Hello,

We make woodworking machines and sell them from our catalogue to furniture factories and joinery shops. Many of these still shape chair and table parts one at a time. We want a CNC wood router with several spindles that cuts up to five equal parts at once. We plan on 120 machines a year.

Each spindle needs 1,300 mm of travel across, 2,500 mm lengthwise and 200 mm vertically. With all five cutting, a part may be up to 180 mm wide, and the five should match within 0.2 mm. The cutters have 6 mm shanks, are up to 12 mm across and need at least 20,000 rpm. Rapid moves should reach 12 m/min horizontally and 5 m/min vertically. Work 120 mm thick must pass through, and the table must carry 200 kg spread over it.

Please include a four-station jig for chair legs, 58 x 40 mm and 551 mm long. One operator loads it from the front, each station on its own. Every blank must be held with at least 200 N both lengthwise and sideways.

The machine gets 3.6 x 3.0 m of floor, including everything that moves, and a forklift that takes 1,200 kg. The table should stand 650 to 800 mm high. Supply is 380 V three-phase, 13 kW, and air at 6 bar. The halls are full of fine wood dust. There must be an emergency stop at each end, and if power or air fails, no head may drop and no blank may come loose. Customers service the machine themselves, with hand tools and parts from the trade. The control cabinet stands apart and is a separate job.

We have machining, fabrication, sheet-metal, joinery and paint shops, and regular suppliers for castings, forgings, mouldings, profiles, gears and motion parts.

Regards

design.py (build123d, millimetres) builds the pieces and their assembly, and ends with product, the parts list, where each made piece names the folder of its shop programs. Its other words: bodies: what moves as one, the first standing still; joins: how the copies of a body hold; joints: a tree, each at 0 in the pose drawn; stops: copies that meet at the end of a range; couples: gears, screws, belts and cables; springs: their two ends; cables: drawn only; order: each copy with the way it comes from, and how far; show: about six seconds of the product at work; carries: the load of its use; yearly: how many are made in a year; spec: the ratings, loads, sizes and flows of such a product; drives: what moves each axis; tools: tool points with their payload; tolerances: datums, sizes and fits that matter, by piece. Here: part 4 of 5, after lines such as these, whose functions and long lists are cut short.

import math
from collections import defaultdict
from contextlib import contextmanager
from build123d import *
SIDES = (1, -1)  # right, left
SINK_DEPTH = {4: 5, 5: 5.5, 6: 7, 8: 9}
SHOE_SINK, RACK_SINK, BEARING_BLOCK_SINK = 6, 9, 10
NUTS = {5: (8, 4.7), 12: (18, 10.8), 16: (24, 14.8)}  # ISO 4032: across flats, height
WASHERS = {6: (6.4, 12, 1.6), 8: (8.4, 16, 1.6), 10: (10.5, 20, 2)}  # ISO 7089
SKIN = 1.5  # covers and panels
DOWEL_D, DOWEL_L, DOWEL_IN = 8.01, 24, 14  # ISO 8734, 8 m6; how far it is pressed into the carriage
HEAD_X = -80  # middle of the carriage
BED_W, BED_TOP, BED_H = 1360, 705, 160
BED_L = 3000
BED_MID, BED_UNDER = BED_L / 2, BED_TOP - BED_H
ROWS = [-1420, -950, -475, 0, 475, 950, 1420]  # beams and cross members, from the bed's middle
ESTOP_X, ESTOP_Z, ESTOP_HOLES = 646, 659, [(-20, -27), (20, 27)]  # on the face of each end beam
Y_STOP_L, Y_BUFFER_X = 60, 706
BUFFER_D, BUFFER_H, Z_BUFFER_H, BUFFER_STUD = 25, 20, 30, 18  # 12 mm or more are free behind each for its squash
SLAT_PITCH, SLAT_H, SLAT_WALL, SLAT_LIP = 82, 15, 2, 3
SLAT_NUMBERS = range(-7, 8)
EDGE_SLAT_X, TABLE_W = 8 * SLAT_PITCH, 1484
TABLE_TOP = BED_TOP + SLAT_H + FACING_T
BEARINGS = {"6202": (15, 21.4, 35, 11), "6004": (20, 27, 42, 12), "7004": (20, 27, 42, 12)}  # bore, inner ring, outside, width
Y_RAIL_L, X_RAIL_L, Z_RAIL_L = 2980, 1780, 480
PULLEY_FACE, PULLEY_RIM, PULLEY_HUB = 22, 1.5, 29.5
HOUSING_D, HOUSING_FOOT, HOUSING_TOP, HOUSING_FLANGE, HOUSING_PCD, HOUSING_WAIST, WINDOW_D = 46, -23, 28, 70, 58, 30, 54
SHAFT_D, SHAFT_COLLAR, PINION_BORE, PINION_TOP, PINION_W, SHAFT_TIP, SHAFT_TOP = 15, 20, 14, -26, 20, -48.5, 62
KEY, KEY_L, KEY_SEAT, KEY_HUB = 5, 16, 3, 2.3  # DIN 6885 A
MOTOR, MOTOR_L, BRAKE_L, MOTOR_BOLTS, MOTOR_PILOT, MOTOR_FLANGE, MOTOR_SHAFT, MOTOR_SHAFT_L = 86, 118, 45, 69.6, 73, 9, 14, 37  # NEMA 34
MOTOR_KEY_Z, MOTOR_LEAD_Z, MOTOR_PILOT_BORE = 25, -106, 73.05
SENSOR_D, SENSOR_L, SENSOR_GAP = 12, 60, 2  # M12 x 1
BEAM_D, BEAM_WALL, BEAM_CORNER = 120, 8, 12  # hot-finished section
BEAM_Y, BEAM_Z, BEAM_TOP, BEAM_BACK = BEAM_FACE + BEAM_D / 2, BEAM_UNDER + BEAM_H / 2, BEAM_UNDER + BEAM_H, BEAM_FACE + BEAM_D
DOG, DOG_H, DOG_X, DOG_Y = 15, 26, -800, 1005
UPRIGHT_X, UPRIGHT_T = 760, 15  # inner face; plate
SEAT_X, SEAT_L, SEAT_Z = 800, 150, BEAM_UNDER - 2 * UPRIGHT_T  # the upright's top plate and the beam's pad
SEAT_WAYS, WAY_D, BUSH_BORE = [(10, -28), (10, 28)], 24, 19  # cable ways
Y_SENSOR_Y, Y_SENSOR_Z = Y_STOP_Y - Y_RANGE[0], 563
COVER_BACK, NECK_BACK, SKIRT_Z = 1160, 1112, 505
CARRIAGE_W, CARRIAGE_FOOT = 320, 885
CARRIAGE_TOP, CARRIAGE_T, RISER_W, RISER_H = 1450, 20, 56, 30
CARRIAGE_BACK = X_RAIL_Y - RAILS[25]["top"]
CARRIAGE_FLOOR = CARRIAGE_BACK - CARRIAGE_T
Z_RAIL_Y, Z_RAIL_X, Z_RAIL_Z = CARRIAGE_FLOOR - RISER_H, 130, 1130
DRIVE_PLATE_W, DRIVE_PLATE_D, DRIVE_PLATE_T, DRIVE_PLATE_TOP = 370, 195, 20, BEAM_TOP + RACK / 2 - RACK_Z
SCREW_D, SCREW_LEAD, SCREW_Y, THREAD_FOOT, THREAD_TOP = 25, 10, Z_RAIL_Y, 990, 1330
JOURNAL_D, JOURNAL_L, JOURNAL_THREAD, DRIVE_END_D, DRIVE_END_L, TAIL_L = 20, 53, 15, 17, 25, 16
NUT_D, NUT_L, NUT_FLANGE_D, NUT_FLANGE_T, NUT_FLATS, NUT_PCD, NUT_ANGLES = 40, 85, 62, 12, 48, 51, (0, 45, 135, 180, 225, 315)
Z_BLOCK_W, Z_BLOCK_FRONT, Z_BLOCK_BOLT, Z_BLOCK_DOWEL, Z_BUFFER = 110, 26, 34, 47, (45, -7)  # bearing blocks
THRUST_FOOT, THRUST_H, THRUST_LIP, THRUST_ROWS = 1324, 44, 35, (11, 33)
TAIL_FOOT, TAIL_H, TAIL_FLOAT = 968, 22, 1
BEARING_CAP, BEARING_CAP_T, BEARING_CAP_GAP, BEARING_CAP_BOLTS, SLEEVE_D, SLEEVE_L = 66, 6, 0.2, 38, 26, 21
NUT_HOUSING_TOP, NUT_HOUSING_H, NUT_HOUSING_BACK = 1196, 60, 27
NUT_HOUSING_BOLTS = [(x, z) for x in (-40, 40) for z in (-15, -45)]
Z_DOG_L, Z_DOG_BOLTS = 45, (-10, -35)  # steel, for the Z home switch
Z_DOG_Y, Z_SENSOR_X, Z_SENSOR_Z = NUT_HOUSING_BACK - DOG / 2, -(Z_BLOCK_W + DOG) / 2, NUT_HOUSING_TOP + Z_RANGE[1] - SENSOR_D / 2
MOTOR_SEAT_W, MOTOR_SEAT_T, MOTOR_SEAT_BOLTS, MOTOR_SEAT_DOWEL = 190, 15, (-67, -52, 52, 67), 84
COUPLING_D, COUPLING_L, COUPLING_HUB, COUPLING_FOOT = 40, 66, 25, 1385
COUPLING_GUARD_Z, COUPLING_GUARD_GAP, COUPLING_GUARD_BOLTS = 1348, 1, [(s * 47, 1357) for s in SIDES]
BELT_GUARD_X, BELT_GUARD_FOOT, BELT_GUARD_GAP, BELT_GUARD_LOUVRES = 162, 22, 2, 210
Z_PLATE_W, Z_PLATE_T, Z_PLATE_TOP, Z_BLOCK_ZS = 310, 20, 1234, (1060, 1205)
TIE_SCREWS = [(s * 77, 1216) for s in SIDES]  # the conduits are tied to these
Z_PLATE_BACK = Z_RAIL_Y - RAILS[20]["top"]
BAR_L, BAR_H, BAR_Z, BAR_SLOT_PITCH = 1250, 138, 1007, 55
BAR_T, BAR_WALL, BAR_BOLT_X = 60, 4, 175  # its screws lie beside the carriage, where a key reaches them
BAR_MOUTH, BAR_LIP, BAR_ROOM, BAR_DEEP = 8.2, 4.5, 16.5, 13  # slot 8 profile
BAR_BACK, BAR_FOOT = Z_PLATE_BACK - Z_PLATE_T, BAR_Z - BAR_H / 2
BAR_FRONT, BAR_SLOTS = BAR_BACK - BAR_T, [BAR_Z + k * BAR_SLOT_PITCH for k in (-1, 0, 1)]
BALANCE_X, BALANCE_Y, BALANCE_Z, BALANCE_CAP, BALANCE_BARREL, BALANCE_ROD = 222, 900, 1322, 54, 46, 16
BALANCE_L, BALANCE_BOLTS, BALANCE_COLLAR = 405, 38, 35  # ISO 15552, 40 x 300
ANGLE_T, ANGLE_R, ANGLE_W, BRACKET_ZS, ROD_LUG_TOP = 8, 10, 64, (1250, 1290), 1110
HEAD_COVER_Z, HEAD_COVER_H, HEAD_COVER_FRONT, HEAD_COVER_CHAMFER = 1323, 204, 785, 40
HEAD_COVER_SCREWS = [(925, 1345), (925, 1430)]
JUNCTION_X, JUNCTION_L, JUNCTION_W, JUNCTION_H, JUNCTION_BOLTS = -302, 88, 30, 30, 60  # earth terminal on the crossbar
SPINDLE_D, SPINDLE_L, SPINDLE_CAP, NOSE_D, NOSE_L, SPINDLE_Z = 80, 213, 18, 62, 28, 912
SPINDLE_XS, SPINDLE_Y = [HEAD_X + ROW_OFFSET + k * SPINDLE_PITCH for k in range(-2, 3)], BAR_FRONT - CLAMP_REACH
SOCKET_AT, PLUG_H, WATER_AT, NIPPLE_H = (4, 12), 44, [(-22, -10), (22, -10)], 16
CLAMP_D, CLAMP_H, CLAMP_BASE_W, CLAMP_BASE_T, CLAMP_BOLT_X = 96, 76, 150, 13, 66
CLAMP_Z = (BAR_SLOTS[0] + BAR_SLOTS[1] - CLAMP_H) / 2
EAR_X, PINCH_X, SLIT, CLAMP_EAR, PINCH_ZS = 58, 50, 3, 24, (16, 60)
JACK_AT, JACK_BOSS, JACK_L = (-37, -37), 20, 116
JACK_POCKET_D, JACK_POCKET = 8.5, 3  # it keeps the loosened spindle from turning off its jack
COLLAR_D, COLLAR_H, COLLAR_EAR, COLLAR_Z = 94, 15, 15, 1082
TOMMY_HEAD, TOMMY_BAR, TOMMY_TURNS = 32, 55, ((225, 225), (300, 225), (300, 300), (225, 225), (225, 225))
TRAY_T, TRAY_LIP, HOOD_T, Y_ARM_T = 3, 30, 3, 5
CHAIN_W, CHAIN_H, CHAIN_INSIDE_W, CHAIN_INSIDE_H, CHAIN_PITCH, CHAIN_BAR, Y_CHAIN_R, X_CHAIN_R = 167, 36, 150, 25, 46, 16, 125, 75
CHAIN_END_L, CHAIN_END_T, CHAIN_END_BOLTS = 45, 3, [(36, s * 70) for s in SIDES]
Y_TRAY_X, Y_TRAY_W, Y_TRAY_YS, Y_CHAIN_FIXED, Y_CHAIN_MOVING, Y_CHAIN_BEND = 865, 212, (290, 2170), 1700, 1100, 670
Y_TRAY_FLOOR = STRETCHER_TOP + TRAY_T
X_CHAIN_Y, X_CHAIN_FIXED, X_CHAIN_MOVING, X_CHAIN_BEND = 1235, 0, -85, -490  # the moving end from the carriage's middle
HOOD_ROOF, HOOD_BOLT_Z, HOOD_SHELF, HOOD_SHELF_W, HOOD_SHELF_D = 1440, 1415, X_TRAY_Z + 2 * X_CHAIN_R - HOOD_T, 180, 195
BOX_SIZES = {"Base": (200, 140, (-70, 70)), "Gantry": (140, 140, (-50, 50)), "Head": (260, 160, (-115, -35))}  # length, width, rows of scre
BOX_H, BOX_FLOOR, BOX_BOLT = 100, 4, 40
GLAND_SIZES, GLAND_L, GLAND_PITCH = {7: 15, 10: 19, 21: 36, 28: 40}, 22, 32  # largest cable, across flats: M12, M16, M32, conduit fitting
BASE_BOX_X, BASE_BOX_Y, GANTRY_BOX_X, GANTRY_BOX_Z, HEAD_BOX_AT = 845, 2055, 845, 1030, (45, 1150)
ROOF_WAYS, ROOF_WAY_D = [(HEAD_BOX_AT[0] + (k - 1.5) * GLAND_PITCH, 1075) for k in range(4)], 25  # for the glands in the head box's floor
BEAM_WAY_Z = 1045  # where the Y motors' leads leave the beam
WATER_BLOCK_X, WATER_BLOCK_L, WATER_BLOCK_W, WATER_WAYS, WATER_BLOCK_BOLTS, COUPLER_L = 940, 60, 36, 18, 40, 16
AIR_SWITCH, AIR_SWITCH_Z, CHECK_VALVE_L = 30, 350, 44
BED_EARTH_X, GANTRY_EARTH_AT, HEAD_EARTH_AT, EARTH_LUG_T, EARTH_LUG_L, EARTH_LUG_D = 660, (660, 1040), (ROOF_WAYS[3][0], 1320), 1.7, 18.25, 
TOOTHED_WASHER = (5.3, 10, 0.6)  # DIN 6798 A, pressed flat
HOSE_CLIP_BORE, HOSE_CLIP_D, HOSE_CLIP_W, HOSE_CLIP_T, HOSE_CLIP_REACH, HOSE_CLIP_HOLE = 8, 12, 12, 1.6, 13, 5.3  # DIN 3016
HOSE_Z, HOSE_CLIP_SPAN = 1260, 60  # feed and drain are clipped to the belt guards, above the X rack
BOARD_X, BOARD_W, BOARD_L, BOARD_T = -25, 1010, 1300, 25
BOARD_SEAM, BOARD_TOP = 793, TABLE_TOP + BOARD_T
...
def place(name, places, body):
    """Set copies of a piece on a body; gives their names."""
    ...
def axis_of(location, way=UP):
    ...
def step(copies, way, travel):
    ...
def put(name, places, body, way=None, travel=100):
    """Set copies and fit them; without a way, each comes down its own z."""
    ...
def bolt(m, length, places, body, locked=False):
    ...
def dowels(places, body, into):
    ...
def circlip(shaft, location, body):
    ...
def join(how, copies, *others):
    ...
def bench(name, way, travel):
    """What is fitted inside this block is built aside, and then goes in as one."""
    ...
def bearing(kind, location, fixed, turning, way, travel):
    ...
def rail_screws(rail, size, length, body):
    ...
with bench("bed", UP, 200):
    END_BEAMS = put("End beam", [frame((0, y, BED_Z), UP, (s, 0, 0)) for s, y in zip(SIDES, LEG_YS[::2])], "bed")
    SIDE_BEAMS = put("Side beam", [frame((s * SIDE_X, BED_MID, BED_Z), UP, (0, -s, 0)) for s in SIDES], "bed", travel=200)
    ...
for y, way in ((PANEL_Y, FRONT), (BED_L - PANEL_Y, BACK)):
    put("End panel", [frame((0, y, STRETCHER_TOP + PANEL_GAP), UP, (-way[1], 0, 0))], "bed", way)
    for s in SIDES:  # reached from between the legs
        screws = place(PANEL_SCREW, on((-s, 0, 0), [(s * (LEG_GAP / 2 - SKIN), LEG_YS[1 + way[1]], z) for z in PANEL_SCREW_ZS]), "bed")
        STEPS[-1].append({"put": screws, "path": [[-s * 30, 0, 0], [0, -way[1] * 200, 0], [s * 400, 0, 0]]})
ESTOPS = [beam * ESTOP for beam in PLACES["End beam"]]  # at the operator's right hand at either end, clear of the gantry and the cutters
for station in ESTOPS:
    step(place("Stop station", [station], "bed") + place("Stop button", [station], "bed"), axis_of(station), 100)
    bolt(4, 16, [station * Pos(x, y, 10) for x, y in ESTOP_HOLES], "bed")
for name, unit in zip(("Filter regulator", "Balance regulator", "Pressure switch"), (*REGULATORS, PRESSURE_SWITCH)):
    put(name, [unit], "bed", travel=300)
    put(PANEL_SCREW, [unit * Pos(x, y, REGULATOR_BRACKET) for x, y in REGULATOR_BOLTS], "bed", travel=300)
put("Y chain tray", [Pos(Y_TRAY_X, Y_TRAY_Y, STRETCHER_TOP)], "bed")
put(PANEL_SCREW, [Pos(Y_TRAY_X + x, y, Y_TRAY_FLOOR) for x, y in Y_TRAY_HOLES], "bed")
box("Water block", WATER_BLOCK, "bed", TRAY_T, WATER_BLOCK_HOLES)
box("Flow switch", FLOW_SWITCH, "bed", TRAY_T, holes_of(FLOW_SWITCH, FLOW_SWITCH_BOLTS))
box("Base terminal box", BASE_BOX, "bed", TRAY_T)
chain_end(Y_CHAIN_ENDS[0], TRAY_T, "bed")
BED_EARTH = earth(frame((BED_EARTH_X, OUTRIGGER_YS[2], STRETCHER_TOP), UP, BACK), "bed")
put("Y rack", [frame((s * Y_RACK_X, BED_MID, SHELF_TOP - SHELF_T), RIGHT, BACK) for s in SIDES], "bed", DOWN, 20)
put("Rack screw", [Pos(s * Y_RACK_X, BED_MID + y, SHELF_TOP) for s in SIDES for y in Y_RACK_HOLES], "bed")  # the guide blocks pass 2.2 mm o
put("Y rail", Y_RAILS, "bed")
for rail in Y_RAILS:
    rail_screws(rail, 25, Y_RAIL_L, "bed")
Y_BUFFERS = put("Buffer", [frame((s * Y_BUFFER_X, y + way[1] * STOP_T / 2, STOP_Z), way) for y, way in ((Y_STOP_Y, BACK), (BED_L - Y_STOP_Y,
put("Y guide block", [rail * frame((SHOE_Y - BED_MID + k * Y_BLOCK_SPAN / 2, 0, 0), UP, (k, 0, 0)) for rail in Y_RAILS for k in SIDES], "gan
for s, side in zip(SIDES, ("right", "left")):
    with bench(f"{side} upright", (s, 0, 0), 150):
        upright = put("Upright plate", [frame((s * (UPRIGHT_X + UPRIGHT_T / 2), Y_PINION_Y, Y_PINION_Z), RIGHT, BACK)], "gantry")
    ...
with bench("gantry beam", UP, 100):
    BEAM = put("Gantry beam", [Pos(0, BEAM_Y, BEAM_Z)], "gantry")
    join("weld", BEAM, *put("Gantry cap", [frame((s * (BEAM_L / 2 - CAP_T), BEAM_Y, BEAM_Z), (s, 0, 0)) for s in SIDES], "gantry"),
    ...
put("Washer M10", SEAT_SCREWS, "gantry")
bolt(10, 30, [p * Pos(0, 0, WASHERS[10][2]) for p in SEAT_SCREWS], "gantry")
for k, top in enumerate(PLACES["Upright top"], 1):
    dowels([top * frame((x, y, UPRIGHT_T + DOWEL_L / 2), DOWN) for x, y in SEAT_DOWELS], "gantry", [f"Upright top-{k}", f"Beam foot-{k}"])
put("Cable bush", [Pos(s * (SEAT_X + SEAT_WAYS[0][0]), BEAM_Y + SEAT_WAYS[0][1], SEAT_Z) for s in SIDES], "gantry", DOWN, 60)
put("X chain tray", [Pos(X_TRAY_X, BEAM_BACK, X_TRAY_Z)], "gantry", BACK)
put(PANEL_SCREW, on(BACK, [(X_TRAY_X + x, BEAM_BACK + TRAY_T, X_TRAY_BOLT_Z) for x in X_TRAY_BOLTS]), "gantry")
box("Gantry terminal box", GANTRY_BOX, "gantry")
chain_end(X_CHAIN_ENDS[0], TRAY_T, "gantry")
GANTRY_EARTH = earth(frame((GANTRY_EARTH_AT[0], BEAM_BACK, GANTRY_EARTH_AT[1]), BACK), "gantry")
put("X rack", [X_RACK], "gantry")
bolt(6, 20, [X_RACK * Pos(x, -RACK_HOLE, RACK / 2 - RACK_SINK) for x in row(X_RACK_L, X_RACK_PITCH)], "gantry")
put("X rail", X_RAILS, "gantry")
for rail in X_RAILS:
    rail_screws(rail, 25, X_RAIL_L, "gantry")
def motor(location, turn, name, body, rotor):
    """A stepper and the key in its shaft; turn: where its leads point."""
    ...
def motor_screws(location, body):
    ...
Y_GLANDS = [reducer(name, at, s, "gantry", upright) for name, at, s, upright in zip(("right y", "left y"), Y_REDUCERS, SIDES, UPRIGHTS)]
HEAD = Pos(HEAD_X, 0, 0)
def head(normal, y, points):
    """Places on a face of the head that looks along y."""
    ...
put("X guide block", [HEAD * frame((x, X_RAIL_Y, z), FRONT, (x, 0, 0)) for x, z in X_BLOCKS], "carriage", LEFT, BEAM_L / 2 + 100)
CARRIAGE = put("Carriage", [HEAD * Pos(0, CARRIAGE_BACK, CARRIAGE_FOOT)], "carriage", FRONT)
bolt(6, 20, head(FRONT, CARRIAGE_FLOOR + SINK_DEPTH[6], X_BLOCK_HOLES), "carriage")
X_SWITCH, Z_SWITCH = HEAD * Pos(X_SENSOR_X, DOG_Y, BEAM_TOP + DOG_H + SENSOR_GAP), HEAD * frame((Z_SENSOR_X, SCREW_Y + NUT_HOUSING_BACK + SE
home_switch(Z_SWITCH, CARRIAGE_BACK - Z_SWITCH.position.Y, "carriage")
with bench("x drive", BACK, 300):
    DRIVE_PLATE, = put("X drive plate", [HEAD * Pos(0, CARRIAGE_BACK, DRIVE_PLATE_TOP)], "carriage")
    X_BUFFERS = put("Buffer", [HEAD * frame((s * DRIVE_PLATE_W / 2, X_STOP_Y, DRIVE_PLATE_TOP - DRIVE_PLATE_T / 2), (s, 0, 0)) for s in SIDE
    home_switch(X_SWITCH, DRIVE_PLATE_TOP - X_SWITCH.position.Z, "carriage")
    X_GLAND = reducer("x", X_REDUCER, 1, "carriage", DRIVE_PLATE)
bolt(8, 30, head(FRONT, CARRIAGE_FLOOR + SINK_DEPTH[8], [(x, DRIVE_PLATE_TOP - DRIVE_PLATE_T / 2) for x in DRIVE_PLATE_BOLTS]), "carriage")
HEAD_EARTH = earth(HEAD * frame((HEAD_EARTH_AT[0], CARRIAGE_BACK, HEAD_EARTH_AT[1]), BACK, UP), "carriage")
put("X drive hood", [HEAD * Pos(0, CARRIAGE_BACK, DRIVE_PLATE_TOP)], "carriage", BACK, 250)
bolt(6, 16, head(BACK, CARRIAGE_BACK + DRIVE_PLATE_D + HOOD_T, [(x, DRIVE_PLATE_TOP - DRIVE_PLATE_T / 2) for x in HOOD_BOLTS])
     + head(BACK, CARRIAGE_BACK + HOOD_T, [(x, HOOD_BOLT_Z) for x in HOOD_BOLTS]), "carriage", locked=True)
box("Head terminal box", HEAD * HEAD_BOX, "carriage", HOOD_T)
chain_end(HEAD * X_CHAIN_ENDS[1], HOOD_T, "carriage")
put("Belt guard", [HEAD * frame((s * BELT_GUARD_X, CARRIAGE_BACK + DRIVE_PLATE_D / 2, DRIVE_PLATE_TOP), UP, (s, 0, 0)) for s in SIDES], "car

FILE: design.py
put(PANEL_SCREW, [HEAD * Pos(x, CARRIAGE_BACK + y, DRIVE_PLATE_TOP + HOOD_T) for x, y in BELT_GUARD_HOLES], "carriage")
put("Hose clip", [guard * clip for guard in PLACES["Belt guard"] for clip in HOSE_CLIPS], "carriage", travel=30)
put(PANEL_SCREW, [clip * Pos(0, 0, HOSE_CLIP_T) for clip in PLACES["Hose clip"]], "carriage")

# ---- Z axis
Z_RAILS = [HEAD * frame((s * Z_RAIL_X, Z_RAIL_Y, Z_RAIL_Z), FRONT, UP) for s in SIDES]
put("Z rail", Z_RAILS, "carriage")
for rail in Z_RAILS:
    rail_screws(rail, 20, Z_RAIL_L, "carriage")


def on_screw(z, x=0, y=0):
    return HEAD * Pos(x, SCREW_Y + y, z)


dowels(head(FRONT, CARRIAGE_FLOOR + DOWEL_IN, BEARING_BLOCK_DOWELS), "carriage", CARRIAGE)

with bench("ball screw", FRONT, 100):
    cap_foot, width = THRUST_FOOT + THRUST_H + BEARING_CAP_GAP, BEARINGS["7004"][3]
    step(place("Ball screw", [on_screw(THREAD_TOP)], "z screw") + place("Ball nut", [on_screw(NUT_HOUSING_TOP)], "slide"), UP, 50)
    put("Nut housing", [on_screw(NUT_HOUSING_TOP)], "slide", DOWN, 220)
    bolt(6, 25, [on_screw(NUT_HOUSING_TOP + NUT_FLANGE_T, x, y) for x, y in NUT_HOLES], "slide")
    put("Z home dog", [on_screw(NUT_HOUSING_TOP, Z_SENSOR_X, Z_DOG_Y)], "slide", LEFT)
    bolt(5, 25, [on_screw(NUT_HOUSING_TOP) * frame((Z_SENSOR_X - DOG / 2, Z_DOG_Y, z), LEFT) for z in Z_DOG_BOLTS], "slide", locked=True)
    put("Thrust block", [on_screw(THRUST_FOOT)], "carriage")
    for k in (0, 1):
        bearing("7004", on_screw(THREAD_TOP + k * width), "carriage", "z screw", UP, 100)
    put("Bearing sleeve", [on_screw(THREAD_TOP + 2 * width)], "z screw")
    put("Bearing cap", [on_screw(cap_foot)], "carriage")
    bolt(5, 16, [on_screw(cap_foot + BEARING_CAP_T, x, y) for x, y in square(BEARING_CAP_BOLTS)], "carriage")
    put("Lock nut, thread lock", [on_screw(THREAD_TOP + 2 * width + SLEEVE_L)], "z screw")
    put("Key", [on_screw(SCREW_KEY_Z, DRIVE_END_D / 2 - KEY_SEAT)], "z screw", RIGHT, 30)
    put("Coupling", [on_screw(COUPLING_FOOT)], "z screw")
    bearing("6004", on_screw(THREAD_FOOT - width), "carriage", "z screw", DOWN, 40)
    circlip(JOURNAL_D, on_screw(THREAD_FOOT - width), "z screw")
    put("Tail block", [on_screw(TAIL_FOOT)], "carriage", DOWN)
    Z_BUFFERS = put("Z buffer", [on_screw(TAIL_FOOT + TAIL_H, *Z_BUFFER), on_screw(THRUST_FOOT, *Z_BUFFER) * Rot(180, 0, 0)], "carriage", travel=30)
bolt(8, 60, head(FRONT, SCREW_Y - Z_BLOCK_FRONT + BEARING_BLOCK_SINK, BEARING_BLOCK_HOLES), "carriage")

CLAMP_HOLES = [(x - HEAD_X + s * CLAMP_BOLT_X, z) for x in SPINDLE_XS for s in SIDES for z in BAR_SLOTS[:2]]
REAR_HOLES = BAR_HOLES + [(JUNCTION_X + s * JUNCTION_BOLTS / 2, BAR_SLOTS[2]) for s in SIDES]
JUNCTION = HEAD * Pos(JUNCTION_X, BAR_BACK, BAR_FOOT + BAR_H)
with bench("slide", UP, 550):
    Z_PLATE = put("Z plate", [HEAD * Pos(0, Z_PLATE_BACK, BAR_FOOT)], "slide")
    dowels(head(FRONT, Z_PLATE_BACK, BAR_DOWELS), "slide", Z_PLATE)
    put("Z guide block", [HEAD * frame((x, Z_RAIL_Y, z), FRONT, UP if z == Z_BLOCK_ZS[1] else DOWN) for x, z in Z_BLOCKS], "slide", BACK)
    bolt(5, 20, head(FRONT, BAR_BACK + SINK_DEPTH[5], Z_BLOCK_HOLES), "slide")
    with bench("crossbar", FRONT, 100):
        put("Crossbar", [HEAD * Pos(0, BAR_BACK - BAR_T / 2, BAR_Z)], "slide", FRONT)
        put("Slot nut", head(BACK, BAR_BACK - BAR_LIP, REAR_HOLES + ROD_LUG_HOLES) + head(FRONT, BAR_FRONT + BAR_LIP, CLAMP_HOLES), "slide", RIGHT, BAR_L)
    put("Earth terminal", [JUNCTION], "slide", BACK)
    bolt(8, 20, head(BACK, BAR_BACK + ANGLE_T, REAR_HOLES), "slide")
    put("Rod lug", [HEAD * Pos(s * BALANCE_X, Z_PLATE_BACK, ROD_LUG_TOP) for s in SIDES], "slide", BACK)
    bolt(8, 40, head(BACK, Z_PLATE_BACK + ANGLE_T, ROD_LUG_HOLES), "slide")
    put("Washer M6", head(FRONT, BAR_BACK, TIE_SCREWS), "slide")
    bolt(6, 16, head(FRONT, BAR_BACK - WASHERS[6][2], TIE_SCREWS), "slide")
bolt(8, 30, head(FRONT, BAR_BACK + SINK_DEPTH[8], [(x, NUT_HOUSING_TOP + z) for x, z in NUT_HOUSING_BOLTS]), "slide")
dowels([on_screw(CARRIAGE_TOP - DOWEL_IN, s * MOTOR_SEAT_DOWEL, MOTOR_SEAT_ROW) for s in SIDES], "carriage", CARRIAGE)
put("Z motor seat", [on_screw(CARRIAGE_TOP)], "carriage")
bolt(6, 30, [on_screw(Z_MOTOR_Z, x, MOTOR_SEAT_ROW) for x in MOTOR_SEAT_BOLTS], "carriage")
Z_MOTOR = HEAD * frame((0, SCREW_Y, Z_MOTOR_Z), DOWN, RIGHT)
with bench("z motor", UP, 100):
    motor(Z_MOTOR, 0, "Brake stepper", "carriage", "z screw")
motor_screws(Z_MOTOR, "carriage")
put("Set screw M6, thread lock", [HEAD * frame((0, SCREW_Y - d / 2 - 10, z), FRONT) for d, z in COUPLING_SCREWS], "z screw")
put("Coupling guard", [on_screw(COUPLING_GUARD_Z)], "carriage", FRONT)
put(PANEL_SCREW, head(FRONT, SCREW_Y - Z_BLOCK_FRONT - SKIN, COUPLING_GUARD_BOLTS), "carriage")

# ---- Spindles
SPINDLES = [Pos(x, SPINDLE_Y, SPINDLE_Z) for x in SPINDLE_XS]
CLAMPS = put("Spindle clamp", [Pos(x, SPINDLE_Y, CLAMP_Z) for x in SPINDLE_XS], "slide", FRONT)
bolt(8, 25, head(FRONT, BAR_FRONT - CLAMP_BASE_T, CLAMP_HOLES), "slide")
for k, (x, spindle) in enumerate(zip(SPINDLE_XS, SPINDLES)):
    turning = f"spindle {k + 1}"
    with bench(turning, UP, 230):
        jacket = place("Spindle", [spindle], "slide")
        step(jacket + place("Spindle cap", [spindle], "slide") + place("Spindle shaft", [spindle], turning), UP, 50)
        join("clamp", jacket, CLAMPS[k], *put("Height collar", [Pos(x, SPINDLE_Y, COLLAR_Z)], "slide"))
        bolt(6, 30, [frame((x + PINCH_X, SPINDLE_Y - COLLAR_EAR, COLLAR_Z + COLLAR_H / 2), FRONT)], "slide")
        put("Jack screw", [Pos(x + JACK_AT[0], SPINDLE_Y + JACK_AT[1], CLAMP_Z + CLAMP_H - JACK_POCKET)], "slide")
    put("Tommy screw", [frame((x + PINCH_X, SPINDLE_Y - CLAMP_EAR, CLAMP_Z + z), FRONT) * Rot(0, 0, turn) for z, turn in zip(PINCH_ZS, TOMMY_TURNS[k])], "slide")
    step(place("Spindle plug", [spindle * Pos(*SOCKET_AT, SPINDLE_L)], "slide"), UP, 30)
    collet = put("Collet", [spindle], turning, DOWN, 35)
    put("Collet nut", [spindle], turning, DOWN, 30)
    join("clamp", collet, *put("Cutter", [spindle], turning, DOWN, 40))

# ---- Head cover and balance cylinders
with bench("head cover", FRONT, 200):
    join("weld", put("Head cover", [HEAD * Pos(0, HEAD_COVER_FRONT, HEAD_COVER_Z)], "carriage"),
         *put("Head cover lid", [HEAD * Pos(0, HEAD_COVER_FRONT, HEAD_COVER_Z + HEAD_COVER_H)], "carriage"))
put(PANEL_SCREW, [HEAD * frame((s * (CARRIAGE_W / 2 + SKIN), y, z), (s, 0, 0)) for s in SIDES for y, z in HEAD_COVER_SCREWS], "carriage")
for s in SIDES:
    cylinder, rod = (HEAD * Pos(s * BALANCE_X, BALANCE_Y, z) for z in (BALANCE_Z, ROD_LUG_TOP))
    put("Cylinder bracket", [HEAD * frame((s * CARRIAGE_W / 2, BALANCE_Y, BALANCE_Z), UP, (s, 0, 0))], "carriage", (s, 0, 0))
    bolt(8, 25, [HEAD * frame((s * (CARRIAGE_W / 2 + ANGLE_T), BALANCE_Y, z), (s, 0, 0)) for z in BRACKET_ZS], "carriage")
    step(place("Balance cylinder", [cylinder], "carriage") + place("Balance rod", [rod], "slide"), UP, 300)
    bolt(6, 20, [cylinder * frame((x, y, -ANGLE_T), DOWN) for x, y in square(BALANCE_BOLTS)], "carriage")
    put("Rod nut, thread lock", [rod * frame((0, 0, -ANGLE_T), DOWN)], "slide", travel=30)

# ---- Drive covers
for s, side in zip(SIDES, ("Right", "Left")):
    origin = [Pos(s * COVER_ORIGIN.X, COVER_ORIGIN.Y, COVER_ORIGIN.Z)]
    with bench(f"{side.lower()} cover", (s, 0, 0), 300):
        sheets = put(f"{side} cover side", origin, "gantry") + put(f"{side} cover front", origin, "gantry", FRONT) + put(f"{side} cover back", origin, "gantry", BACK)
        join("weld", sheets[:1], *sheets[1:])
        join("weld", put("Cover floor", [Pos(s * (SKIRT_X - FLOOR_W / 2), (SKIRT_Y + COVER_BACK) / 2, SKIRT_Z)], "gantry", DOWN), *sheets)
    put(PANEL_SCREW, [frame(Vector(s * (UPRIGHT_X + UPRIGHT_T / 2), y, z) + Vector(way) * SKIN, way) for y, z, way in COVER_SCREWS], "gantry", travel=30)

# ---- Table
SLATS = place("Table slat", [frame((k * SLAT_PITCH, BED_MID, BED_TOP), UP, LEFT if k < 0 else RIGHT) for k in SLAT_NUMBERS], "bed")
step(SLATS[::2], FRONT, BED_L)
step(SLATS[1::2], FRONT, BED_L)
SLATS += put("Edge slat", [frame((s * EDGE_SLAT_X, BED_MID, BED_TOP), UP, (s, 0, 0)) for s in SIDES], "bed", FRONT, BED_L)
bolt(6, 12, [Pos(x, BED_MID + y, BED_TOP + SLAT_WALL) for x in SLAT_SCREW_XS + [EDGE_SCREW_X, -EDGE_SCREW_X] for y in ROWS], "bed", locked=True)
for slat_copy, facing in zip(SLATS, put("Slat facing", [slat_place * Pos(0, 0, SLAT_H) for slat_place in PLACES["Table slat"] + PLACES["Edge slat"]], "bed", travel=20)):
    join("glue", [facing], slat_copy)  # elastic adhesive

# ---- Jig
put("Table nut", [Pos(x, y, BED_TOP + SLAT_H - SLAT_LIP) for x, y in BOARD_BOLTS], "bed", FRONT, BOARD_L)
CLAMP_SLIDES = [(f"{kind} clamp {k + 1}", twin, shut if k == LOADED else 0) for kind, twins, shut in (("front", FRONT_TWINS, FRONT_SHUT), ("side", SIDE_TWINS, SIDE_SHUT)) for k, twin in enumerate(twins)]
with bench("jig", FRONT, BOARD_L + 100):
    BOARDS = {name: put(name, [Pos(BOARD_X, sum(ys) / 2, TABLE_TOP)], "bed")[0] for name, ys in BOARD_YS.items()}
    for block in jig_blocks("Jig board"):
        kind, x, y, turn = block
        join("glue", put(kind, [Pos(x, y, BOARD_TOP - HOUSED) * Rot(0, 0, turn)], "bed"), *(copy for name, copy in BOARDS.items() if block in jig_blocks(name)))
    for k, (name, twin, out) in enumerate(CLAMP_SLIDES):
        with bench(name, UP, 50):
            step(place("Clamp cylinder", [twin], "bed") + place("Clamp rods", [twin * Pos(out, 0)], name), UP, 50)
            # A front cylinder's exhaust is throttled, so that the side clamp lays the blank on the fence first
            for kind, x in zip(("Air fitting", "Throttle fitting" if k < len(FRONT_TWINS) else "Air fitting"), TWIN_PORTS):
                put(kind, [twin * frame((x, -TWIN_W / 2, 0), FRONT)], "bed", travel=20)
            if name in PUSHERS:
                face = frame((twin * Pos(TWIN_FACE + out, 0)).position, UP, axis_of(twin, RIGHT))
                put(PUSHERS[name], [face], name, axis_of(twin, RIGHT))
                bolt(4, 16, [face * frame((PUSHER_T - SINK_DEPTH[4], s * PUSHER_BOLTS / 2, 0), RIGHT) for s in SIDES], name)
    for k, valve in enumerate(VALVES):
        colour = "Blue" if k < 2 else "Silver"
        with bench(f"valve {k + 1}", UP, 50):
            step(place(f"{colour} valve", [valve], "bed") + place(f"{colour} valve ends", [valve], "bed") + place(f"{colour} valve silencers", [valve], "bed")
                 + place(f"{colour} valve lever", [valve * Pos(LEVER_AT)], f"lever {k + 1}"), UP, 50)
            put("Air fitting", [valve * p for p in on(FRONT, [VALVE_INLET]) + on(BACK, VALVE_OUTLETS)], "bed", travel=20)
    put("Jig screw", [Pos(x, y, BOARD_TOP + TWIN_H) for x, y in TWIN_FIXINGS] + [Pos(x, y, BOARD_TOP + VALVE_H) for x, y in VALVE_FIXINGS], "bed")
put("Washer M8", [Pos(x, y, BOARD_TOP - BOARD_SINK) for x, y in BOARD_BOLTS], "bed")
bolt(8, 30, [Pos(x, y, BOARD_TOP - BOARD_SINK + WASHERS[8][2]) for x, y in BOARD_BOLTS], "bed")
BLANK_X = FENCE_FACE + BLANK_W / 2
BLANK_AT = Pos(STATIONS[LOADED] + BLANK_X, (BLANK_FRONT + END_STOP_Y) / 2, BOARD_TOP)
put("Blank", [BLANK_AT], "blank", travel=BLANK_LIFT)
join("rests", put("Short blank", [Pos(STATIONS[2] + BLANK_X, OFFCUT_Y, BOARD_TOP)], "bed", travel=30), BOARDS["Jig board"])
join("rests", put("Offcut", [Pos(STATIONS[0] + FENCE_FACE + SCRAP[0] / 2, SCRAP_Y, BOARD_TOP)], "bed", travel=30), BOARDS["Jig board"])


# ======== Cables, hoses and air tubes
CABLES, GLANDS = [], defaultdict(list)
BOXES = {"Base": BASE_BOX, "Gantry": GANTRY_BOX, "Head": HEAD * HEAD_BOX}
BLACK, CLEAR_TUBE = "#1d1f24 plastic", "clear"


def gland(box, spot, way, d):
    """Put a gland on a box; gives the point where the cable leaves it."""
    GLANDS[box].append((BOXES[box].inverse() * frame(spot, way), next(across for most, across in GLAND_SIZES.items() if d <= most)))
    return Vector(spot) + Vector(way) * GLAND_L


def corners(legs):
    return [(leg[0], Vector(p)) for leg in legs for p in leg[1:]]


def run(radius, *legs):
    """Straight runs with round corners. A leg is a body and the corners that it carries."""
    way = corners(legs)
    points = [(*way[0], way[1][1] - way[0][1])]
    for (_, a), (body, b), (_, c) in zip(way, way[1:], way[2:]):
        back = radius * math.tan(math.radians((b - a).get_angle(c - b)) / 2)
        points += [(body, b - (b - a).normalized() * back, b - a), (body, b + (c - b).normalized() * back, c - b)]
    points.append((*way[-1], way[-1][1] - way[-2][1]))
    return [p for k, p in enumerate(points) if k == 0 or (p[1] - points[k - 1][1]).length > 1]


def loop(first, last, *legs):
    """A free curve through the points, with its direction at each end."""
    way = corners(legs)
    inner = [(body, b, (b - a).normalized() + (c - b).normalized()) for (_, a), (body, b), (_, c) in zip(way, way[1:], way[2:])]
    return [(*way[0], Vector(first)), *inner, (*way[-1], Vector(last))]


def cable(d, finish, points):
    CABLES.append({"d": d, "finish": finish, "through": [[body, [round(v, 1) for v in p], [round(v, 3) for v in way.normalized()]] for body, p, way in points]})


def air_tube(points, first=PUSH_IN, last=PUSH_IN):
    """Its ends are pushed so far into their fittings."""
    (a, start, out), (b, end, into) = points[0], points[-1]
    cable(6, CLEAR_TUBE, [(a, start - out.normalized() * first, out)] * bool(first) + points + [(b, end + into.normalized() * last, into)] * bool(last))


# The leads lie side by side in the chains, each with its own gland; the thickest, 9 mm, rolls round 8 diameters in X and 14 in Y
# Diameter, x in the Y chain, y in the X chain
LEADS = {"earth": (5, 796, 1178), "x motor": (8, 806, 1188), "z motor": (8, 816, 1199), "right y motor": (8, 827, None), "spindle 1": (9, 838, 1210), "spindle 2": (9, 849, 1221),
         "left y motor": (8, 860, None), "spindle 3": (9, 871, 1232), "spindle 4": (9, 882, 1243), "signals": (8, 893, 1168), "spindle 5": (9, 904, 1254)}
LANES = {"air": (914, 1270), "feed": (923, 1285), "drain": (933, 1298)}  # the hoses
BRANCHED = {"signals": 985, "earth": 1015}  # these branch in the gantry's box, and leave it at this height
Y_RISE, X_RISE, CORNER_R = 1175, HEAD_X + HEAD_BOX_AT[0], 30
DRAIN_X, FEED_X = (HEAD_X + s * (BELT_GUARD_X + HOOD_T + HOSE_CLIP_D / 2) for s in SIDES)
HOSE_FREE_Y = CARRIAGE_BACK + (DRIVE_PLATE_D - HOSE_CLIP_SPAN - HOSE_CLIP_W) / 2  # where they leave their front clips
Y_LOW, Y_HIGH, X_LOW, X_HIGH = (end.position.Z + CHAIN_H / 2 for end in Y_CHAIN_ENDS + X_CHAIN_ENDS)
Y_OUT = Y_CHAIN_FIXED + CHAIN_END_L + 30
BASE_L, BASE_W = BOX_SIZES["Base"][:2]
BASE_FRONT, BASE_LEFT, BASE_GLAND_Z = BASE_BOX_Y - BASE_L / 2, BASE_BOX_X - BASE_W / 2, Y_TRAY_FLOOR + BOX_H / 2
GANTRY_LEFT, GANTRY_UNDER = GANTRY_BOX_X - BOX_SIZES["Gantry"][1] / 2, GANTRY_BOX_Z - BOX_SIZES["Gantry"][0] / 2
HEAD_FLOOR = HOOD_ROOF + HOOD_T
HEAD_LEFT, HEAD_FRONT, HEAD_TOP = X_RISE - BOX_SIZES["Head"][1] / 2, HEAD_BOX_AT[1] - BOX_SIZES["Head"][0] / 2, HEAD_FLOOR + BOX_H
EARTH_WIRE = "#7da32b plastic"

Y_BEND, X_BEND = frame((Y_TRAY_X, Y_CHAIN_BEND, (Y_LOW + Y_HIGH) / 2), RIGHT, BACK), frame((X_CHAIN_BEND, X_CHAIN_Y, (X_LOW + X_HIGH) / 2), BACK)
put("Y drag chain", [Y_BEND], "y chain", FRONT, 700)
put("X drag chain", [X_BEND], "x chain", UP, 200)


def y_chain(x):
    front = Y_CHAIN_BEND - Y_CHAIN_R
    return run(Y_CHAIN_R, ("bed", (x, Y_CHAIN_FIXED, Y_LOW)), ("y chain", (x, front, Y_LOW), (x, front, Y_HIGH)), ("gantry", (x, Y_CHAIN_MOVING, Y_HIGH)))


def x_chain(y):
    left = X_CHAIN_BEND - X_CHAIN_R
    return run(X_CHAIN_R, ("gantry", (X_CHAIN_FIXED, y, X_LOW)), ("x chain", (left, y, X_LOW), (left, y, X_HIGH)), ("carriage", (HEAD_X + X_CHAIN_MOVING, y, X_HIGH)))


def through(chain, before, after):
    """A way that comes by the corners before, follows a chain, and leaves by the corners after."""
    (first, start, _), (last, end, _) = chain[0], chain[-1]
    return run(CORNER_R, (first, *before, start))[:-1] + chain + run(CORNER_R, (last, end, *after))[1:]


def to_head(x, y, source, onward):
    """From its source on the bed through both chains, without a break."""
    upper = through(x_chain(y), [(x, y, SKIRT_Z + 100), (x, y, X_LOW)], onward)
    return through(y_chain(x), source, [(x, y, Y_HIGH), upper[0][1]]) + upper[1:]


for s in SIDES:
    aside, band = s * (CHAIN_W + CHAIN_INSIDE_W) / 4, (CHAIN_W - CHAIN_INSIDE_W) / 2
    for chain in (y_chain(Y_TRAY_X + aside), x_chain(X_CHAIN_Y + aside)):
        cable(band, BLACK, chain[:2])
        cable(band, BLACK, chain[-2:])

for k in (-1, 0, 1):  # the sockets for the cabinet's leads: spindles, motors, signals
    gland("Base", (BASE_BOX_X + k * 46, BASE_BOX_Y + BASE_L / 2, BASE_GLAND_Z), BACK, 21)
HEAD_LANES = sorted(y for _, _, y in LEADS.values() if y)
for k, (name, (d, x, y)) in enumerate(LEADS.items()):
    finish = EARTH_WIRE if name == "earth" else BLACK
    start = gland("Base", (BASE_BOX_X + (k // 3 - 1.5) * GLAND_PITCH, BASE_FRONT, Y_LOW + k % 3 * GLAND_PITCH), FRONT, d)
    source = [start, start - (0, 15, 0), (x, start.Y - 65, start.Z), (x, Y_OUT, Y_LOW)]
    if name in BRANCHED or not y:
        cable(d, finish, through(y_chain(x), source, [(x, Y_RISE, Y_HIGH), gland("Gantry", (x, Y_RISE, GANTRY_UNDER), DOWN, d)]))
    if y:
        column = X_RISE + (HEAD_LANES.index(y) % 3 - 1) * GLAND_PITCH
        onward = [(column, y, X_HIGH), gland("Head", (column, y, HEAD_FLOOR), DOWN, d)]
        if name in BRANCHED:
            start = gland("Gantry", (GANTRY_LEFT, y, BRANCHED[name]), LEFT, d)
            cable(d, finish, through(x_chain(y), [start, start - (25, 0, 0), (start.X - 125, y, X_LOW)], onward))
        else:
            cable(d, finish, to_head(x, y, source, onward))


def hose_to_head(name, source, *onward):
    """It comes up behind the head, and passes no terminal box."""
    x, y = LANES[name]
    return to_head(x, y, [*source, (x, Y_OUT, Y_LOW)], [(X_RISE, y, X_HIGH), *onward])


def coupler(unit, side, aside=0):
    """The mouth of a hose coupling on the water block or the flow switch."""
    return (unit * Pos(side * (WATER_BLOCK_L / 2 + COUPLER_L), aside, CHAIN_H / 2)).position


def regulator_port(regulator, side):
    return (regulator * Pos(side * REGULATOR_PORT, 0, REGULATOR_AXIS)).position


# Water: the cooler's hoses plug in at the water block's rear; in at the first spindle, from one to the next, and back from the last through the flow switch
FEED_Y, DRAIN_Y, AIR_Y = (LANES[name][1] for name in ("feed", "drain", "air"))
NIPPLES = [[Vector(x + a, SPINDLE_Y + b, SPINDLE_Z + SPINDLE_L + NIPPLE_H) for a, b in WATER_AT] for x in SPINDLE_XS]
start = coupler(WATER_BLOCK, -1, WATER_WAYS / 2)
feed = hose_to_head("feed", [start, (start.X, Y_OUT + 60, Y_LOW)], (X_RISE, FEED_Y, HOSE_Z), (FEED_X, FEED_Y, HOSE_Z), (FEED_X, HOSE_FREE_Y, HOSE_Z))
# Feed and drain arch from their clips, past the cylinder brackets and inboard of the rods, with 60 mm to spare at the bottom of Z
cable(8, CLEAR_TUBE, feed + loop(FRONT, DOWN, ("carriage", feed[-1][1], (FEED_X - 15, BALANCE_Y, HOSE_Z + 5), (-290, 830, 1320)), ("slide", (-370, 780, 1335), (-425, 730, 1245), NIPPLES[0][1]))[1:])
WATER_LOOPS = [[(-535, 710, 1176), (-570, 725, 1146), (-540, 775, 1116), (-400, 780, 1126), (-320, 740, 1171)], [(-205, 760, 1176), (-150, 770, 1146), (-95, 735, 1171)],
               [(5, 705, 1221), (70, 685, 1246), (135, 705, 1206)], [(200, 710, 1241), (255, 710, 1296), (330, 710, 1251)]]
for k, way in enumerate(WATER_LOOPS):
    cable(8, CLEAR_TUBE, loop(UP, DOWN, ("slide", NIPPLES[k][k > 0], *way, NIPPLES[k + 1][0])))

cable(8, CLEAR_TUBE, loop(FRONT, FRONT, ("bed", coupler(WATER_BLOCK, -1, -WATER_WAYS / 2), coupler(FLOW_SWITCH, 1))))
start = coupler(FLOW_SWITCH, -1)
drain = hose_to_head("drain", [start, (start.X, Y_OUT + 60, Y_LOW)], (X_RISE, DRAIN_Y, HOSE_Z), (DRAIN_X, DRAIN_Y, HOSE_Z), (DRAIN_X, HOSE_FREE_Y, HOSE_Z))
cable(8, CLEAR_TUBE, drain + loop(FRONT, DOWN, ("carriage", drain[-1][1], (DRAIN_X + 15, BALANCE_Y, HOSE_Z + 5), (125, 825, 1265)), ("slide", (190, 820, 1190), (265, 820, 1150), (375, 790, 1170), (418, 745, 1195), NIPPLES[4][1]))[1:])

# Air to the rod side of the balance cylinders, from the rear port of their regulator
BALANCE_TEE = frame((X_RISE, AIR_Y, BALANCE_Z + BALANCE_PORTS[0]), FRONT)
outlet, cross_z = regulator_port(REGULATORS[1], 1), Y_LOW + 60
air_tube(hose_to_head("air", [outlet, (outlet.X, Y_OUT, outlet.Z), (outlet.X, Y_OUT, cross_z), (LANES["air"][0], Y_OUT, cross_z)], BALANCE_TEE.position - (0, 0, TEE_ARM)), first=0)
for s in SIDES:
    x, z = HEAD_X + s * BALANCE_X, BALANCE_TEE.position.Z
    air_tube(run(40, ("carriage", BALANCE_TEE.position + (s * TEE_ARM, 0, 0), (x, AIR_Y, z), (x, BALANCE_Y + BALANCE_CAP / 2 + 16, z))), last=0)

# Spindle cables, each in a corrugated conduit: gland, height of the arch, the conduit's way on the carriage and on the slide, the bare cable's way
CONDUIT_D = 28
SPINDLE_LEADS = [
    ((-26, -60), 1690, [(-115, 755, 1550), (-135, 760, 1490), (-190, 755, 1375)],
     [(-290, 730, 1281), (-325, 695, 1201), (-370, 660, 1146), (-450, 650, 1106), (-530, 650, 1101), (-572, 675, 1118)], [(-567, 707, 1166), (-515, 730, 1201)]),
    ((0, 0), 1750, [(-72, 735, 1545), (-115, 725, 1475), (-190, 715, 1405)],
     [(-260, 700, 1341), (-292, 700, 1291), (-298, 683, 1241), (-275, 710, 1206)], []),
    ((26, -60), 1690, [(-85, 765, 1550), (-105, 765, 1480), (-160, 735, 1380)],
     [(-225, 720, 1301), (-235, 730, 1226), (-195, 715, 1178), (-135, 720, 1186), (-90, 725, 1206)], [(-62, 730, 1204)]),
    ((-52, 0), 1750, [(-170, 735, 1545), (-255, 715, 1490), (-320, 690, 1430)],
     [(-332, 665, 1376), (-310, 660, 1326), (-245, 660, 1296), (-155, 665, 1301), (-80, 675, 1311), (-15, 690, 1296), (35, 710, 1251), (58, 718, 1191), (85, 720, 1136)], [(112, 728, 1141), (120, 732, 1188), (147, 732, 1218)]),
    ((52, 0), 1750, [(-42, 730, 1545), (-80, 715, 1475), (-148, 700, 1405)],
     [(-218, 690, 1341), (-255, 690, 1291), (-265, 675, 1236), (-250, 660, 1184), (-205, 660, 1161), (-150, 670, 1186), (-100, 695, 1246), (-45, 725, 1276), (10, 742, 1251), (35, 750, 1191), (62, 760, 1136)], [(135, 790, 1111), (235, 785, 1126), (310, 760, 1196), (368, 738, 1211)])]
for x, ((a, b), arch, upper, lower, bare) in zip(SPINDLE_XS, SPINDLE_LEADS):
    start, plug = gland("Head", (X_RISE + a, HEAD_BOX_AT[1] + b, HEAD_TOP), UP, CONDUIT_D), (x + SOCKET_AT[0], SPINDLE_Y + SOCKET_AT[1], SPINDLE_Z + SPINDLE_L + PLUG_H)
    over = [(start.X, start.Y - 50, arch - 40), (start.X, 910, arch), ((start.X + upper[0][0]) / 2, upper[0][1] + 15, arch - 65)]
    lead = loop(UP, DOWN, ("carriage", start, *over, *upper), ("slide", *lower, *bare, plug))
    cable(9, BLACK, lead)
    cable(CONDUIT_D, "#2b303a plastic", lead[:-1 - len(bare)])

# Motors, brake and switches of the head; what lies under the hood comes up through its roof
x_motor, x_switch, z_switch = X_GLAND.position, (X_SWITCH * Pos(0, 0, SENSOR_L)).position, (Z_SWITCH * Pos(0, 0, SENSOR_L)).position
UNDER_HOOD = [(4, BLACK, ("carriage", x_switch), (x_switch.X, x_switch.Y, 1390)), (8, BLACK, ("x swing", x_motor), (x_motor.X, 965, x_motor.Z)),
              (4, BLACK, ("carriage", z_switch), (z_switch.X, 992, z_switch.Z)), (5, EARTH_WIRE, ("carriage", HEAD_EARTH), (HEAD_EARTH.X, HEAD_EARTH.Y, 1375))]
for (d, finish, start, corner), (x, y) in zip(UNDER_HOOD, ROOF_WAYS):
    end = gland("Head", (HEAD_X + x, y, HEAD_FLOOR), DOWN, d)
    across = [(end.X, *corner[1:])] * (abs(end.X - corner[0]) > 1)
    cable(d, finish, run(3.5 * d, start, ("carriage", corner, *across, (end.X, y, corner[2]), end)))
for d, x, z, back in ((8, -16, Z_MOTOR_Z - MOTOR_LEAD_Z, 8), (4, -48, Z_MOTOR_Z + MOTOR_L + BRAKE_L / 2, 0)):
    cable(d, BLACK, loop(BACK, BACK, ("carriage", (HEAD_X, SCREW_Y + MOTOR / 2 + back, z), gland("Head", (X_RISE + x, HEAD_FRONT, HEAD_TOP - 15), FRONT, d))))
end = gland("Head", (HEAD_LEFT, 1065, HEAD_FLOOR + BOX_H / 2), LEFT, 5)  # earth of the slide, in a sleeve where it leaves the crossbar
slide_earth = loop(LEFT, RIGHT, ("slide", JUNCTION.position + (-JUNCTION_L / 2, -JUNCTION_W / 2, JUNCTION_H / 2), (-462, 820, 1126), (-425, 820, 1181), (-355, 825, 1216), (-345, 890, 1165)),
                   ("carriage", (-315, 975, 1200), (-275, 1040, 1310), (-265, end.Y, 1445), (-200, end.Y, end.Z), end))
cable(5, EARTH_WIRE, slide_earth)
cable(CONDUIT_D - 4, "#2b303a plastic", slide_earth[1:4])

# Earth wires of bed and gantry, 6 mm2, each from its lug to the earth rail of the nearest box
BASE_WAYS = [BASE_BOX_Y + k * GLAND_PITCH for k in (-2, -1, 0, 1)]  # in the base box's left face: earth, pressure switch, both stop buttons
end = gland("Base", (BASE_LEFT, BASE_WAYS[0], BASE_GLAND_Z), LEFT, 5)
cable(5, EARTH_WIRE, loop(BACK, RIGHT, ("bed", BED_EARTH, (BED_EARTH_X + 10, end.Y - 40, end.Z - 10), end)))
cable(5, EARTH_WIRE, loop(RIGHT, RIGHT, ("gantry", GANTRY_EARTH, gland("Gantry", (GANTRY_LEFT, BEAM_BACK + 12, GANTRY_EARTH.Z), LEFT, 5))))

# Y motors and their switches: up through the uprights, along inside the beam, and into the back of the gantry's box
for s, at, swing in zip(SIDES, Y_GLANDS, ("right y swing", "left y swing")):
    switch = Vector(s * (BED_W / 2 + Y_STOP_L + SENSOR_GAP + SENSOR_L), Y_SENSOR_Y, Y_SENSOR_Z)
    for d, a, start, below in ((8, 4.5, (swing, at.position), [at.position + (0, 0, 60), (s * 860, 1010, 720)]), (4, -5, ("gantry", switch), [switch + (s * 70, 0, 0), switch + (s * 70, 0, 130)])):
        x, y, z = s * (SEAT_X + SEAT_WAYS[0][0]), BEAM_Y + SEAT_WAYS[0][1] + a, BEAM_WAY_Z - a
        inside = [(x, y, z - 60), (GANTRY_BOX_X + 4.5, BEAM_Y, z)] if s == 1 else [(x, y, z), (GANTRY_BOX_X - 4.5, y, z)]
        cable(d, BLACK, run(3 * d, start, ("gantry", *below, (x, y, 800), *inside, (inside[-1][0], BEAM_BACK - BEAM_WALL - 4, z))))

# Stop buttons, pressure switch and flow switch; all their cables but the last are clipped under the bed's beams
CLIPPED_Z = BED_UNDER - 10
for station, y in zip(ESTOPS, BASE_WAYS[2:]):
    start, end = (station * ESTOP_GLAND * Pos(0, 0, GLAND_L)).position, gland("Base", (BASE_LEFT, y, BASE_GLAND_Z), LEFT, 7)
    across = [(x, BED_L - BED_H - 10, CLIPPED_Z) for x in (start.X, ESTOP_X)] * (start.X < 0)
    cable(7, BLACK, run(25, ("bed", start, (start.X, start.Y, CLIPPED_Z), *across, (ESTOP_X, y, CLIPPED_Z), (ESTOP_X, y, end.Z), end)))
start, end = (PRESSURE_SWITCH * AIR_SWITCH_LEAD * Pos(0, 0, COUPLER_L)).position, gland("Base", (BASE_LEFT, BASE_WAYS[1], BASE_GLAND_Z), LEFT, 4)
cable(4, BLACK, run(20, ("bed", start, *((x, y, CLIPPED_Z - 15) for x, y in ((start.X, start.Y), (ESTOP_X, start.Y), (ESTOP_X, end.Y))), (ESTOP_X, end.Y, end.Z), end)))
start, end = (FLOW_SWITCH * Pos(0, 0, CHAIN_H)).position, gland("Base", (BASE_LEFT + BASE_W, BASE_WAYS[0], BASE_GLAND_Z + 20), RIGHT, 4)
cable(4, BLACK, run(12, ("bed", start, (start.X, start.Y, end.Z), (start.X, end.Y, end.Z), end)))

# Air of the jig: each valve works two cylinders through two tees
TEE_Z, OVER = BOARD_TOP + TEE_D / 2 + 2, BOARD_TOP + 30
JIG_TEES = [[Pos(x, y, TEE_Z) * Rot(0, 0, turn) for x, y, turn in tees] for tees in TEES]
TUBE_BOWS = [((-360, 124), (-295, 285)), ((-132, 112), (-80, 305)), ((65, 123), (145, 285)), ((325, 142), (485, 205))]  # from each second tee to the front and to the side cylinder


def tip(location):
    return (location * Pos(0, 0, FITTING_L)).position


for valve, tees, (front_bow, side_bow), front, side in zip(VALVES, JIG_TEES, TUBE_BOWS, FRONT_TWINS, SIDE_TWINS):
    for second, (tee, outlet, port) in enumerate(zip(tees, VALVE_OUTLETS, TWIN_PORTS[::-1])):
        near, far = (tip(twin * frame((port, -TWIN_W / 2, 0), FRONT)) for twin in (front, side))
        branch, left_end, right_end = ((tee * Pos(Vector(way) * TEE_ARM)).position for way in (FRONT, LEFT, RIGHT))
        air_tube(loop(BACK, axis_of(tee, BACK), ("bed", tip(valve * frame(outlet, BACK)), branch)))
        air_tube(loop(axis_of(tee, LEFT), LEFT, ("bed", left_end, *[(*front_bow, OVER - 8)] * second, near)))
        air_tube(loop(axis_of(tee, RIGHT), BACK, ("bed", right_end, *[(*side_bow, OVER)] * second, (far.X, far.Y - 70, OVER), far)))
HANG_Y = -15
UPPER_TEE, LOWER_TEE = frame((-186, HANG_Y, 549), FRONT, UP), frame((-42, HANG_Y, 455), BACK, UP)
INLETS, arm = [tip(valve * frame(VALVE_INLET, FRONT)) for valve in VALVES], Vector(0, 0, TEE_ARM)


def hanging(*points):
    return [(x, HANG_Y, z) for x, z in points]


air_tube(loop(FRONT, DOWN, ("bed", INLETS[0], (-315, 5, 750), *hanging((-276, 715), (-218, 652), (-101, 561)), LOWER_TEE.position + arm)))
air_tube(loop(FRONT, DOWN, ("bed", INLETS[1], (-140, 5, 750), (-194, 2 * HANG_Y, 696), (-212, 2 * HANG_Y, 640), UPPER_TEE.position + arm)))
air_tube(loop(FRONT, LEFT, ("bed", INLETS[2], (78, 5, 750), (53, HANG_Y, 713), (-31, 2 * HANG_Y, 636), (-119, 2 * HANG_Y, 575), UPPER_TEE.position + (TEE_ARM, 0, 0))))
air_tube(loop(DOWN, RIGHT, ("bed", UPPER_TEE.position - arm, *hanging((-147, 490), (-95, 468)), LOWER_TEE.position - (TEE_ARM, 0, 0))))
# The compressor's hose plugs in at the filter regulator's rear; its front port feeds the balance regulator and, through the check valve, the pressure switch and the jig's two lines
SUPPLY, inlet, along = regulator_port(REGULATORS[0], -1), regulator_port(REGULATORS[1], -1), Vector(0, TEE_ARM, 0)
SUPPLY_TEE, CHECK_VALVE, SWITCH_TEE, JIG_TEE = (frame(SUPPLY - (0, 70 + 80 * k, 0), way) for k, way in enumerate((LEFT, FRONT, LEFT, RIGHT)))
valve_end, port = Vector(0, CHECK_VALVE_L / 2, 0), (PRESSURE_SWITCH * AIR_SWITCH_PORT * Pos(0, 0, COUPLER_L)).position
air_tube(loop(FRONT, FRONT, ("bed", SUPPLY, SUPPLY_TEE.position + along)), first=0)
air_tube(run(40, ("bed", SUPPLY_TEE.position + arm, (inlet.X, SUPPLY_TEE.position.Y, inlet.Z), inlet)), last=0)
for a, b in ((SUPPLY_TEE.position - along, CHECK_VALVE.position + valve_end), (CHECK_VALVE.position - valve_end, SWITCH_TEE.position + along), (SWITCH_TEE.position - along, JIG_TEE.position + along)):
    air_tube(loop(FRONT, FRONT, ("bed", a, b)))
air_tube(run(40, ("bed", SWITCH_TEE.position + arm, *((x, SWITCH_TEE.position.Y, port.Z) for x in (SUPPLY.X, port.X)), port)), last=0)
for k, (first, way) in enumerate(((DOWN, [LOWER_TEE.position - arm, *hanging((-29, 389))]), (FRONT, [INLETS[3], (315, 5, 750), *hanging((284, 715), (272, 577), (268, 385))]))):
    x, y = way[-1][0], JIG_TEE.position.Y - 70 * k
    ending = [(SUPPLY.X, y, SUPPLY.Z), JIG_TEE.position - along] if k else [JIG_TEE.position - arm]
    air_tube(loop(first, DOWN, ("bed", *way)) + run(40, ("bed", way[-1], (x, HANG_Y, 4), (x, y, 4), (SUPPLY.X, y, 4), *ending))[1:])
put("Air tee", [tee for tees in JIG_TEES for tee in tees], "bed", travel=20)
put("Air tee", [UPPER_TEE, LOWER_TEE], "bed", FRONT, 30)  # these and the next hang on their tubes
put("Air tee", [SUPPLY_TEE, SWITCH_TEE, JIG_TEE], "bed", RIGHT, 30)
put("Check valve", [CHECK_VALVE], "bed", RIGHT, 30)
put("Air tee", [BALANCE_TEE], "carriage", BACK, 30)


def placed(name, piece):
    return [location * piece for location in PLACES[name]]


if __name__ == "__main__":
    assembly = Compound(children=[
        *placed("End beam", make_end_beam()),  # End beam
        *placed("Side beam", make_side_beam()),  # Side beam
        *placed("Middle beam", make_middle_beam()),  # Middle beam
        *placed("Cross member", make_cross_member()),  # Cross member
        *placed("End beam cap", make_end_beam_cap()),  # End beam cap
        *placed("Corner leg", make_corner_leg()),  # Corner leg
        *placed("Foot plate", make_foot_plate()),  # Foot plate
        *placed("Middle leg", make_middle_leg()),  # Middle leg
        *placed("Cross stretcher", make_cross_stretcher()),  # Cross stretcher
        *placed("Long stretcher", make_long_stretcher()),  # Long stretcher
        *placed("Outrigger", make_outrigger()),  # Outrigger
        *placed("Rail shelf", make_rail_shelf()),  # Rail shelf
        *placed("Y stop", make_y_stop()),  # Y stop
        *placed("Foot base", make_foot_base()),  # Foot base
        *placed("Foot stud", make_foot_stud()),  # Foot stud
        *placed("Nut M16", make_nut(16, *NUTS[16])),  # Nut M16
        *placed("End panel", make_end_panel()),  # End panel
        *placed("Panel screw, thread lock", make_button_screw(5, 10)),  # Panel screw, thread lock
        *placed("Stop station", make_stop_station()),  # Stop station
        *placed("Stop button", make_stop_button()),  # Stop button
        *placed("Screw M4x16", make_cap_screw(4, 16)),  # Screw M4x16
        *placed("Filter regulator", make_regulator(True)),  # Filter regulator
        *placed("Balance regulator", make_regulator(False)),  # Balance regulator
        *placed("Pressure switch", make_pressure_switch()),  # Pressure switch
        *placed("Y chain tray", make_y_chain_tray()),  # Y chain tray
        *placed("Hose clip", make_hose_clip()),  # Hose clip
        *placed("Water block", make_water_block()),  # Water block
        *placed("Flow switch", make_flow_switch()),  # Flow switch
        *placed("Screw M5x16, thread lock", make_cap_screw(5, 16)),  # Screw M5x16, thread lock
        *placed("Nut M5", make_nut(5, *NUTS[5])),  # Nut M5
        *placed("Base terminal box", make_terminal_box("Base")),  # Base terminal box
        *placed("Chain end", make_chain_end()),  # Chain end
        *placed("Screw M5x12, thread lock", make_cap_screw(5, 12)),  # Screw M5x12, thread lock
        *placed("Earth lug", make_earth_lug()),  # Earth lug
        *placed("Toothed washer", ring(*TOOTHED_WASHER)),  # Toothed washer
        *placed("Screw M5x12", make_cap_screw(5, 12)),  # Screw M5x12
        *placed("Y rack", make_y_rack()),  # Y rack
        *placed("Rack screw", make_button_screw(6, 25)),  # Rack screw
        *placed("Screw M6x20", make_cap_screw(6, 20)),  # Screw M6x20
        *placed("Y rail", make_rail(25, Y_RAIL_L)),  # Y rail
        *placed("Rail screw M6x20", make_cap_screw(6, 20)),  # Rail screw M6x20
        *placed("Buffer", make_buffer(BUFFER_H)),  # Buffer
        *placed("Y guide block", make_guide_block(25)),  # Y guide block
        *placed("Upright plate", make_upright_plate()),  # Upright plate
        *placed("Upright top", make_upright_top()),  # Upright top
        *placed("Upright rib", make_upright_rib()),  # Upright rib
        *placed("Striker", make_striker()),  # Striker
        *placed("Upright shoe", make_upright_shoe()),  # Upright shoe
        *placed("Home switch", make_home_switch()),  # Home switch
        *placed("Switch nut", make_nut(SENSOR_D, 17, 4)),  # Switch nut
        *placed("Y chain arm", make_y_chain_arm()),  # Y chain arm
        *placed("Screw M6x16, thread lock", make_cap_screw(6, 16)),  # Screw M6x16, thread lock
        *placed("Screw M6x16", make_cap_screw(6, 16)),  # Screw M6x16
        *placed("Gantry beam", make_gantry_beam()),  # Gantry beam
        *placed("Gantry cap", make_gantry_cap()),  # Gantry cap
        *placed("Rail pad", make_rail_pad()),  # Rail pad
        *placed("Beam foot", make_beam_foot()),  # Beam foot
        *placed("X stop", make_x_stop()),  # X stop
        *placed("Home dog", make_home_dog()),  # Home dog
        *placed("Washer M10", ring(*WASHERS[10])),  # Washer M10
        *placed("Screw M10x30", make_cap_screw(10, 30)),  # Screw M10x30
        *placed("Dowel pin", make_dowel()),  # Dowel pin
        *placed("Cable bush", make_cable_bush()),  # Cable bush
        *placed("X chain tray", make_x_chain_tray()),  # X chain tray
        *placed("Gantry terminal box", make_terminal_box("Gantry")),  # Gantry terminal box
        *placed("X rack", make_x_rack()),  # X rack
        *placed("X rail", make_rail(25, X_RAIL_L)),  # X rail
        *placed("Pivot pin", make_pivot_pin()),  # Pivot pin
        *placed("Spring lug", make_spring_lug()),  # Spring lug
        *placed("Screw M6x35", make_cap_screw(6, 35)),  # Screw M6x35
        *placed("Swing plate", make_swing_plate()),  # Swing plate
        *placed("Pivot bush", make_pivot_bush()),  # Pivot bush
        *placed("Pinion housing", make_pinion_housing()),  # Pinion housing
        *placed("Screw M5x20", make_cap_screw(5, 20)),  # Screw M5x20
        *placed("Bearing 6202 outer ring", make_outer_ring("6202")),  # Bearing 6202 outer ring
        *placed("Bearing 6202 inner ring", make_inner_ring("6202")),  # Bearing 6202 inner ring
        *placed("Bearing spacer", make_bearing_spacer()),  # Bearing spacer
        *placed("Pinion shaft", make_pinion_shaft()),  # Pinion shaft
        *placed("Shim washer", ring(SHAFT_D, 21, PULLEY_HUB - HOUSING_TOP)),  # Shim washer
        *placed("Key", make_key()),  # Key
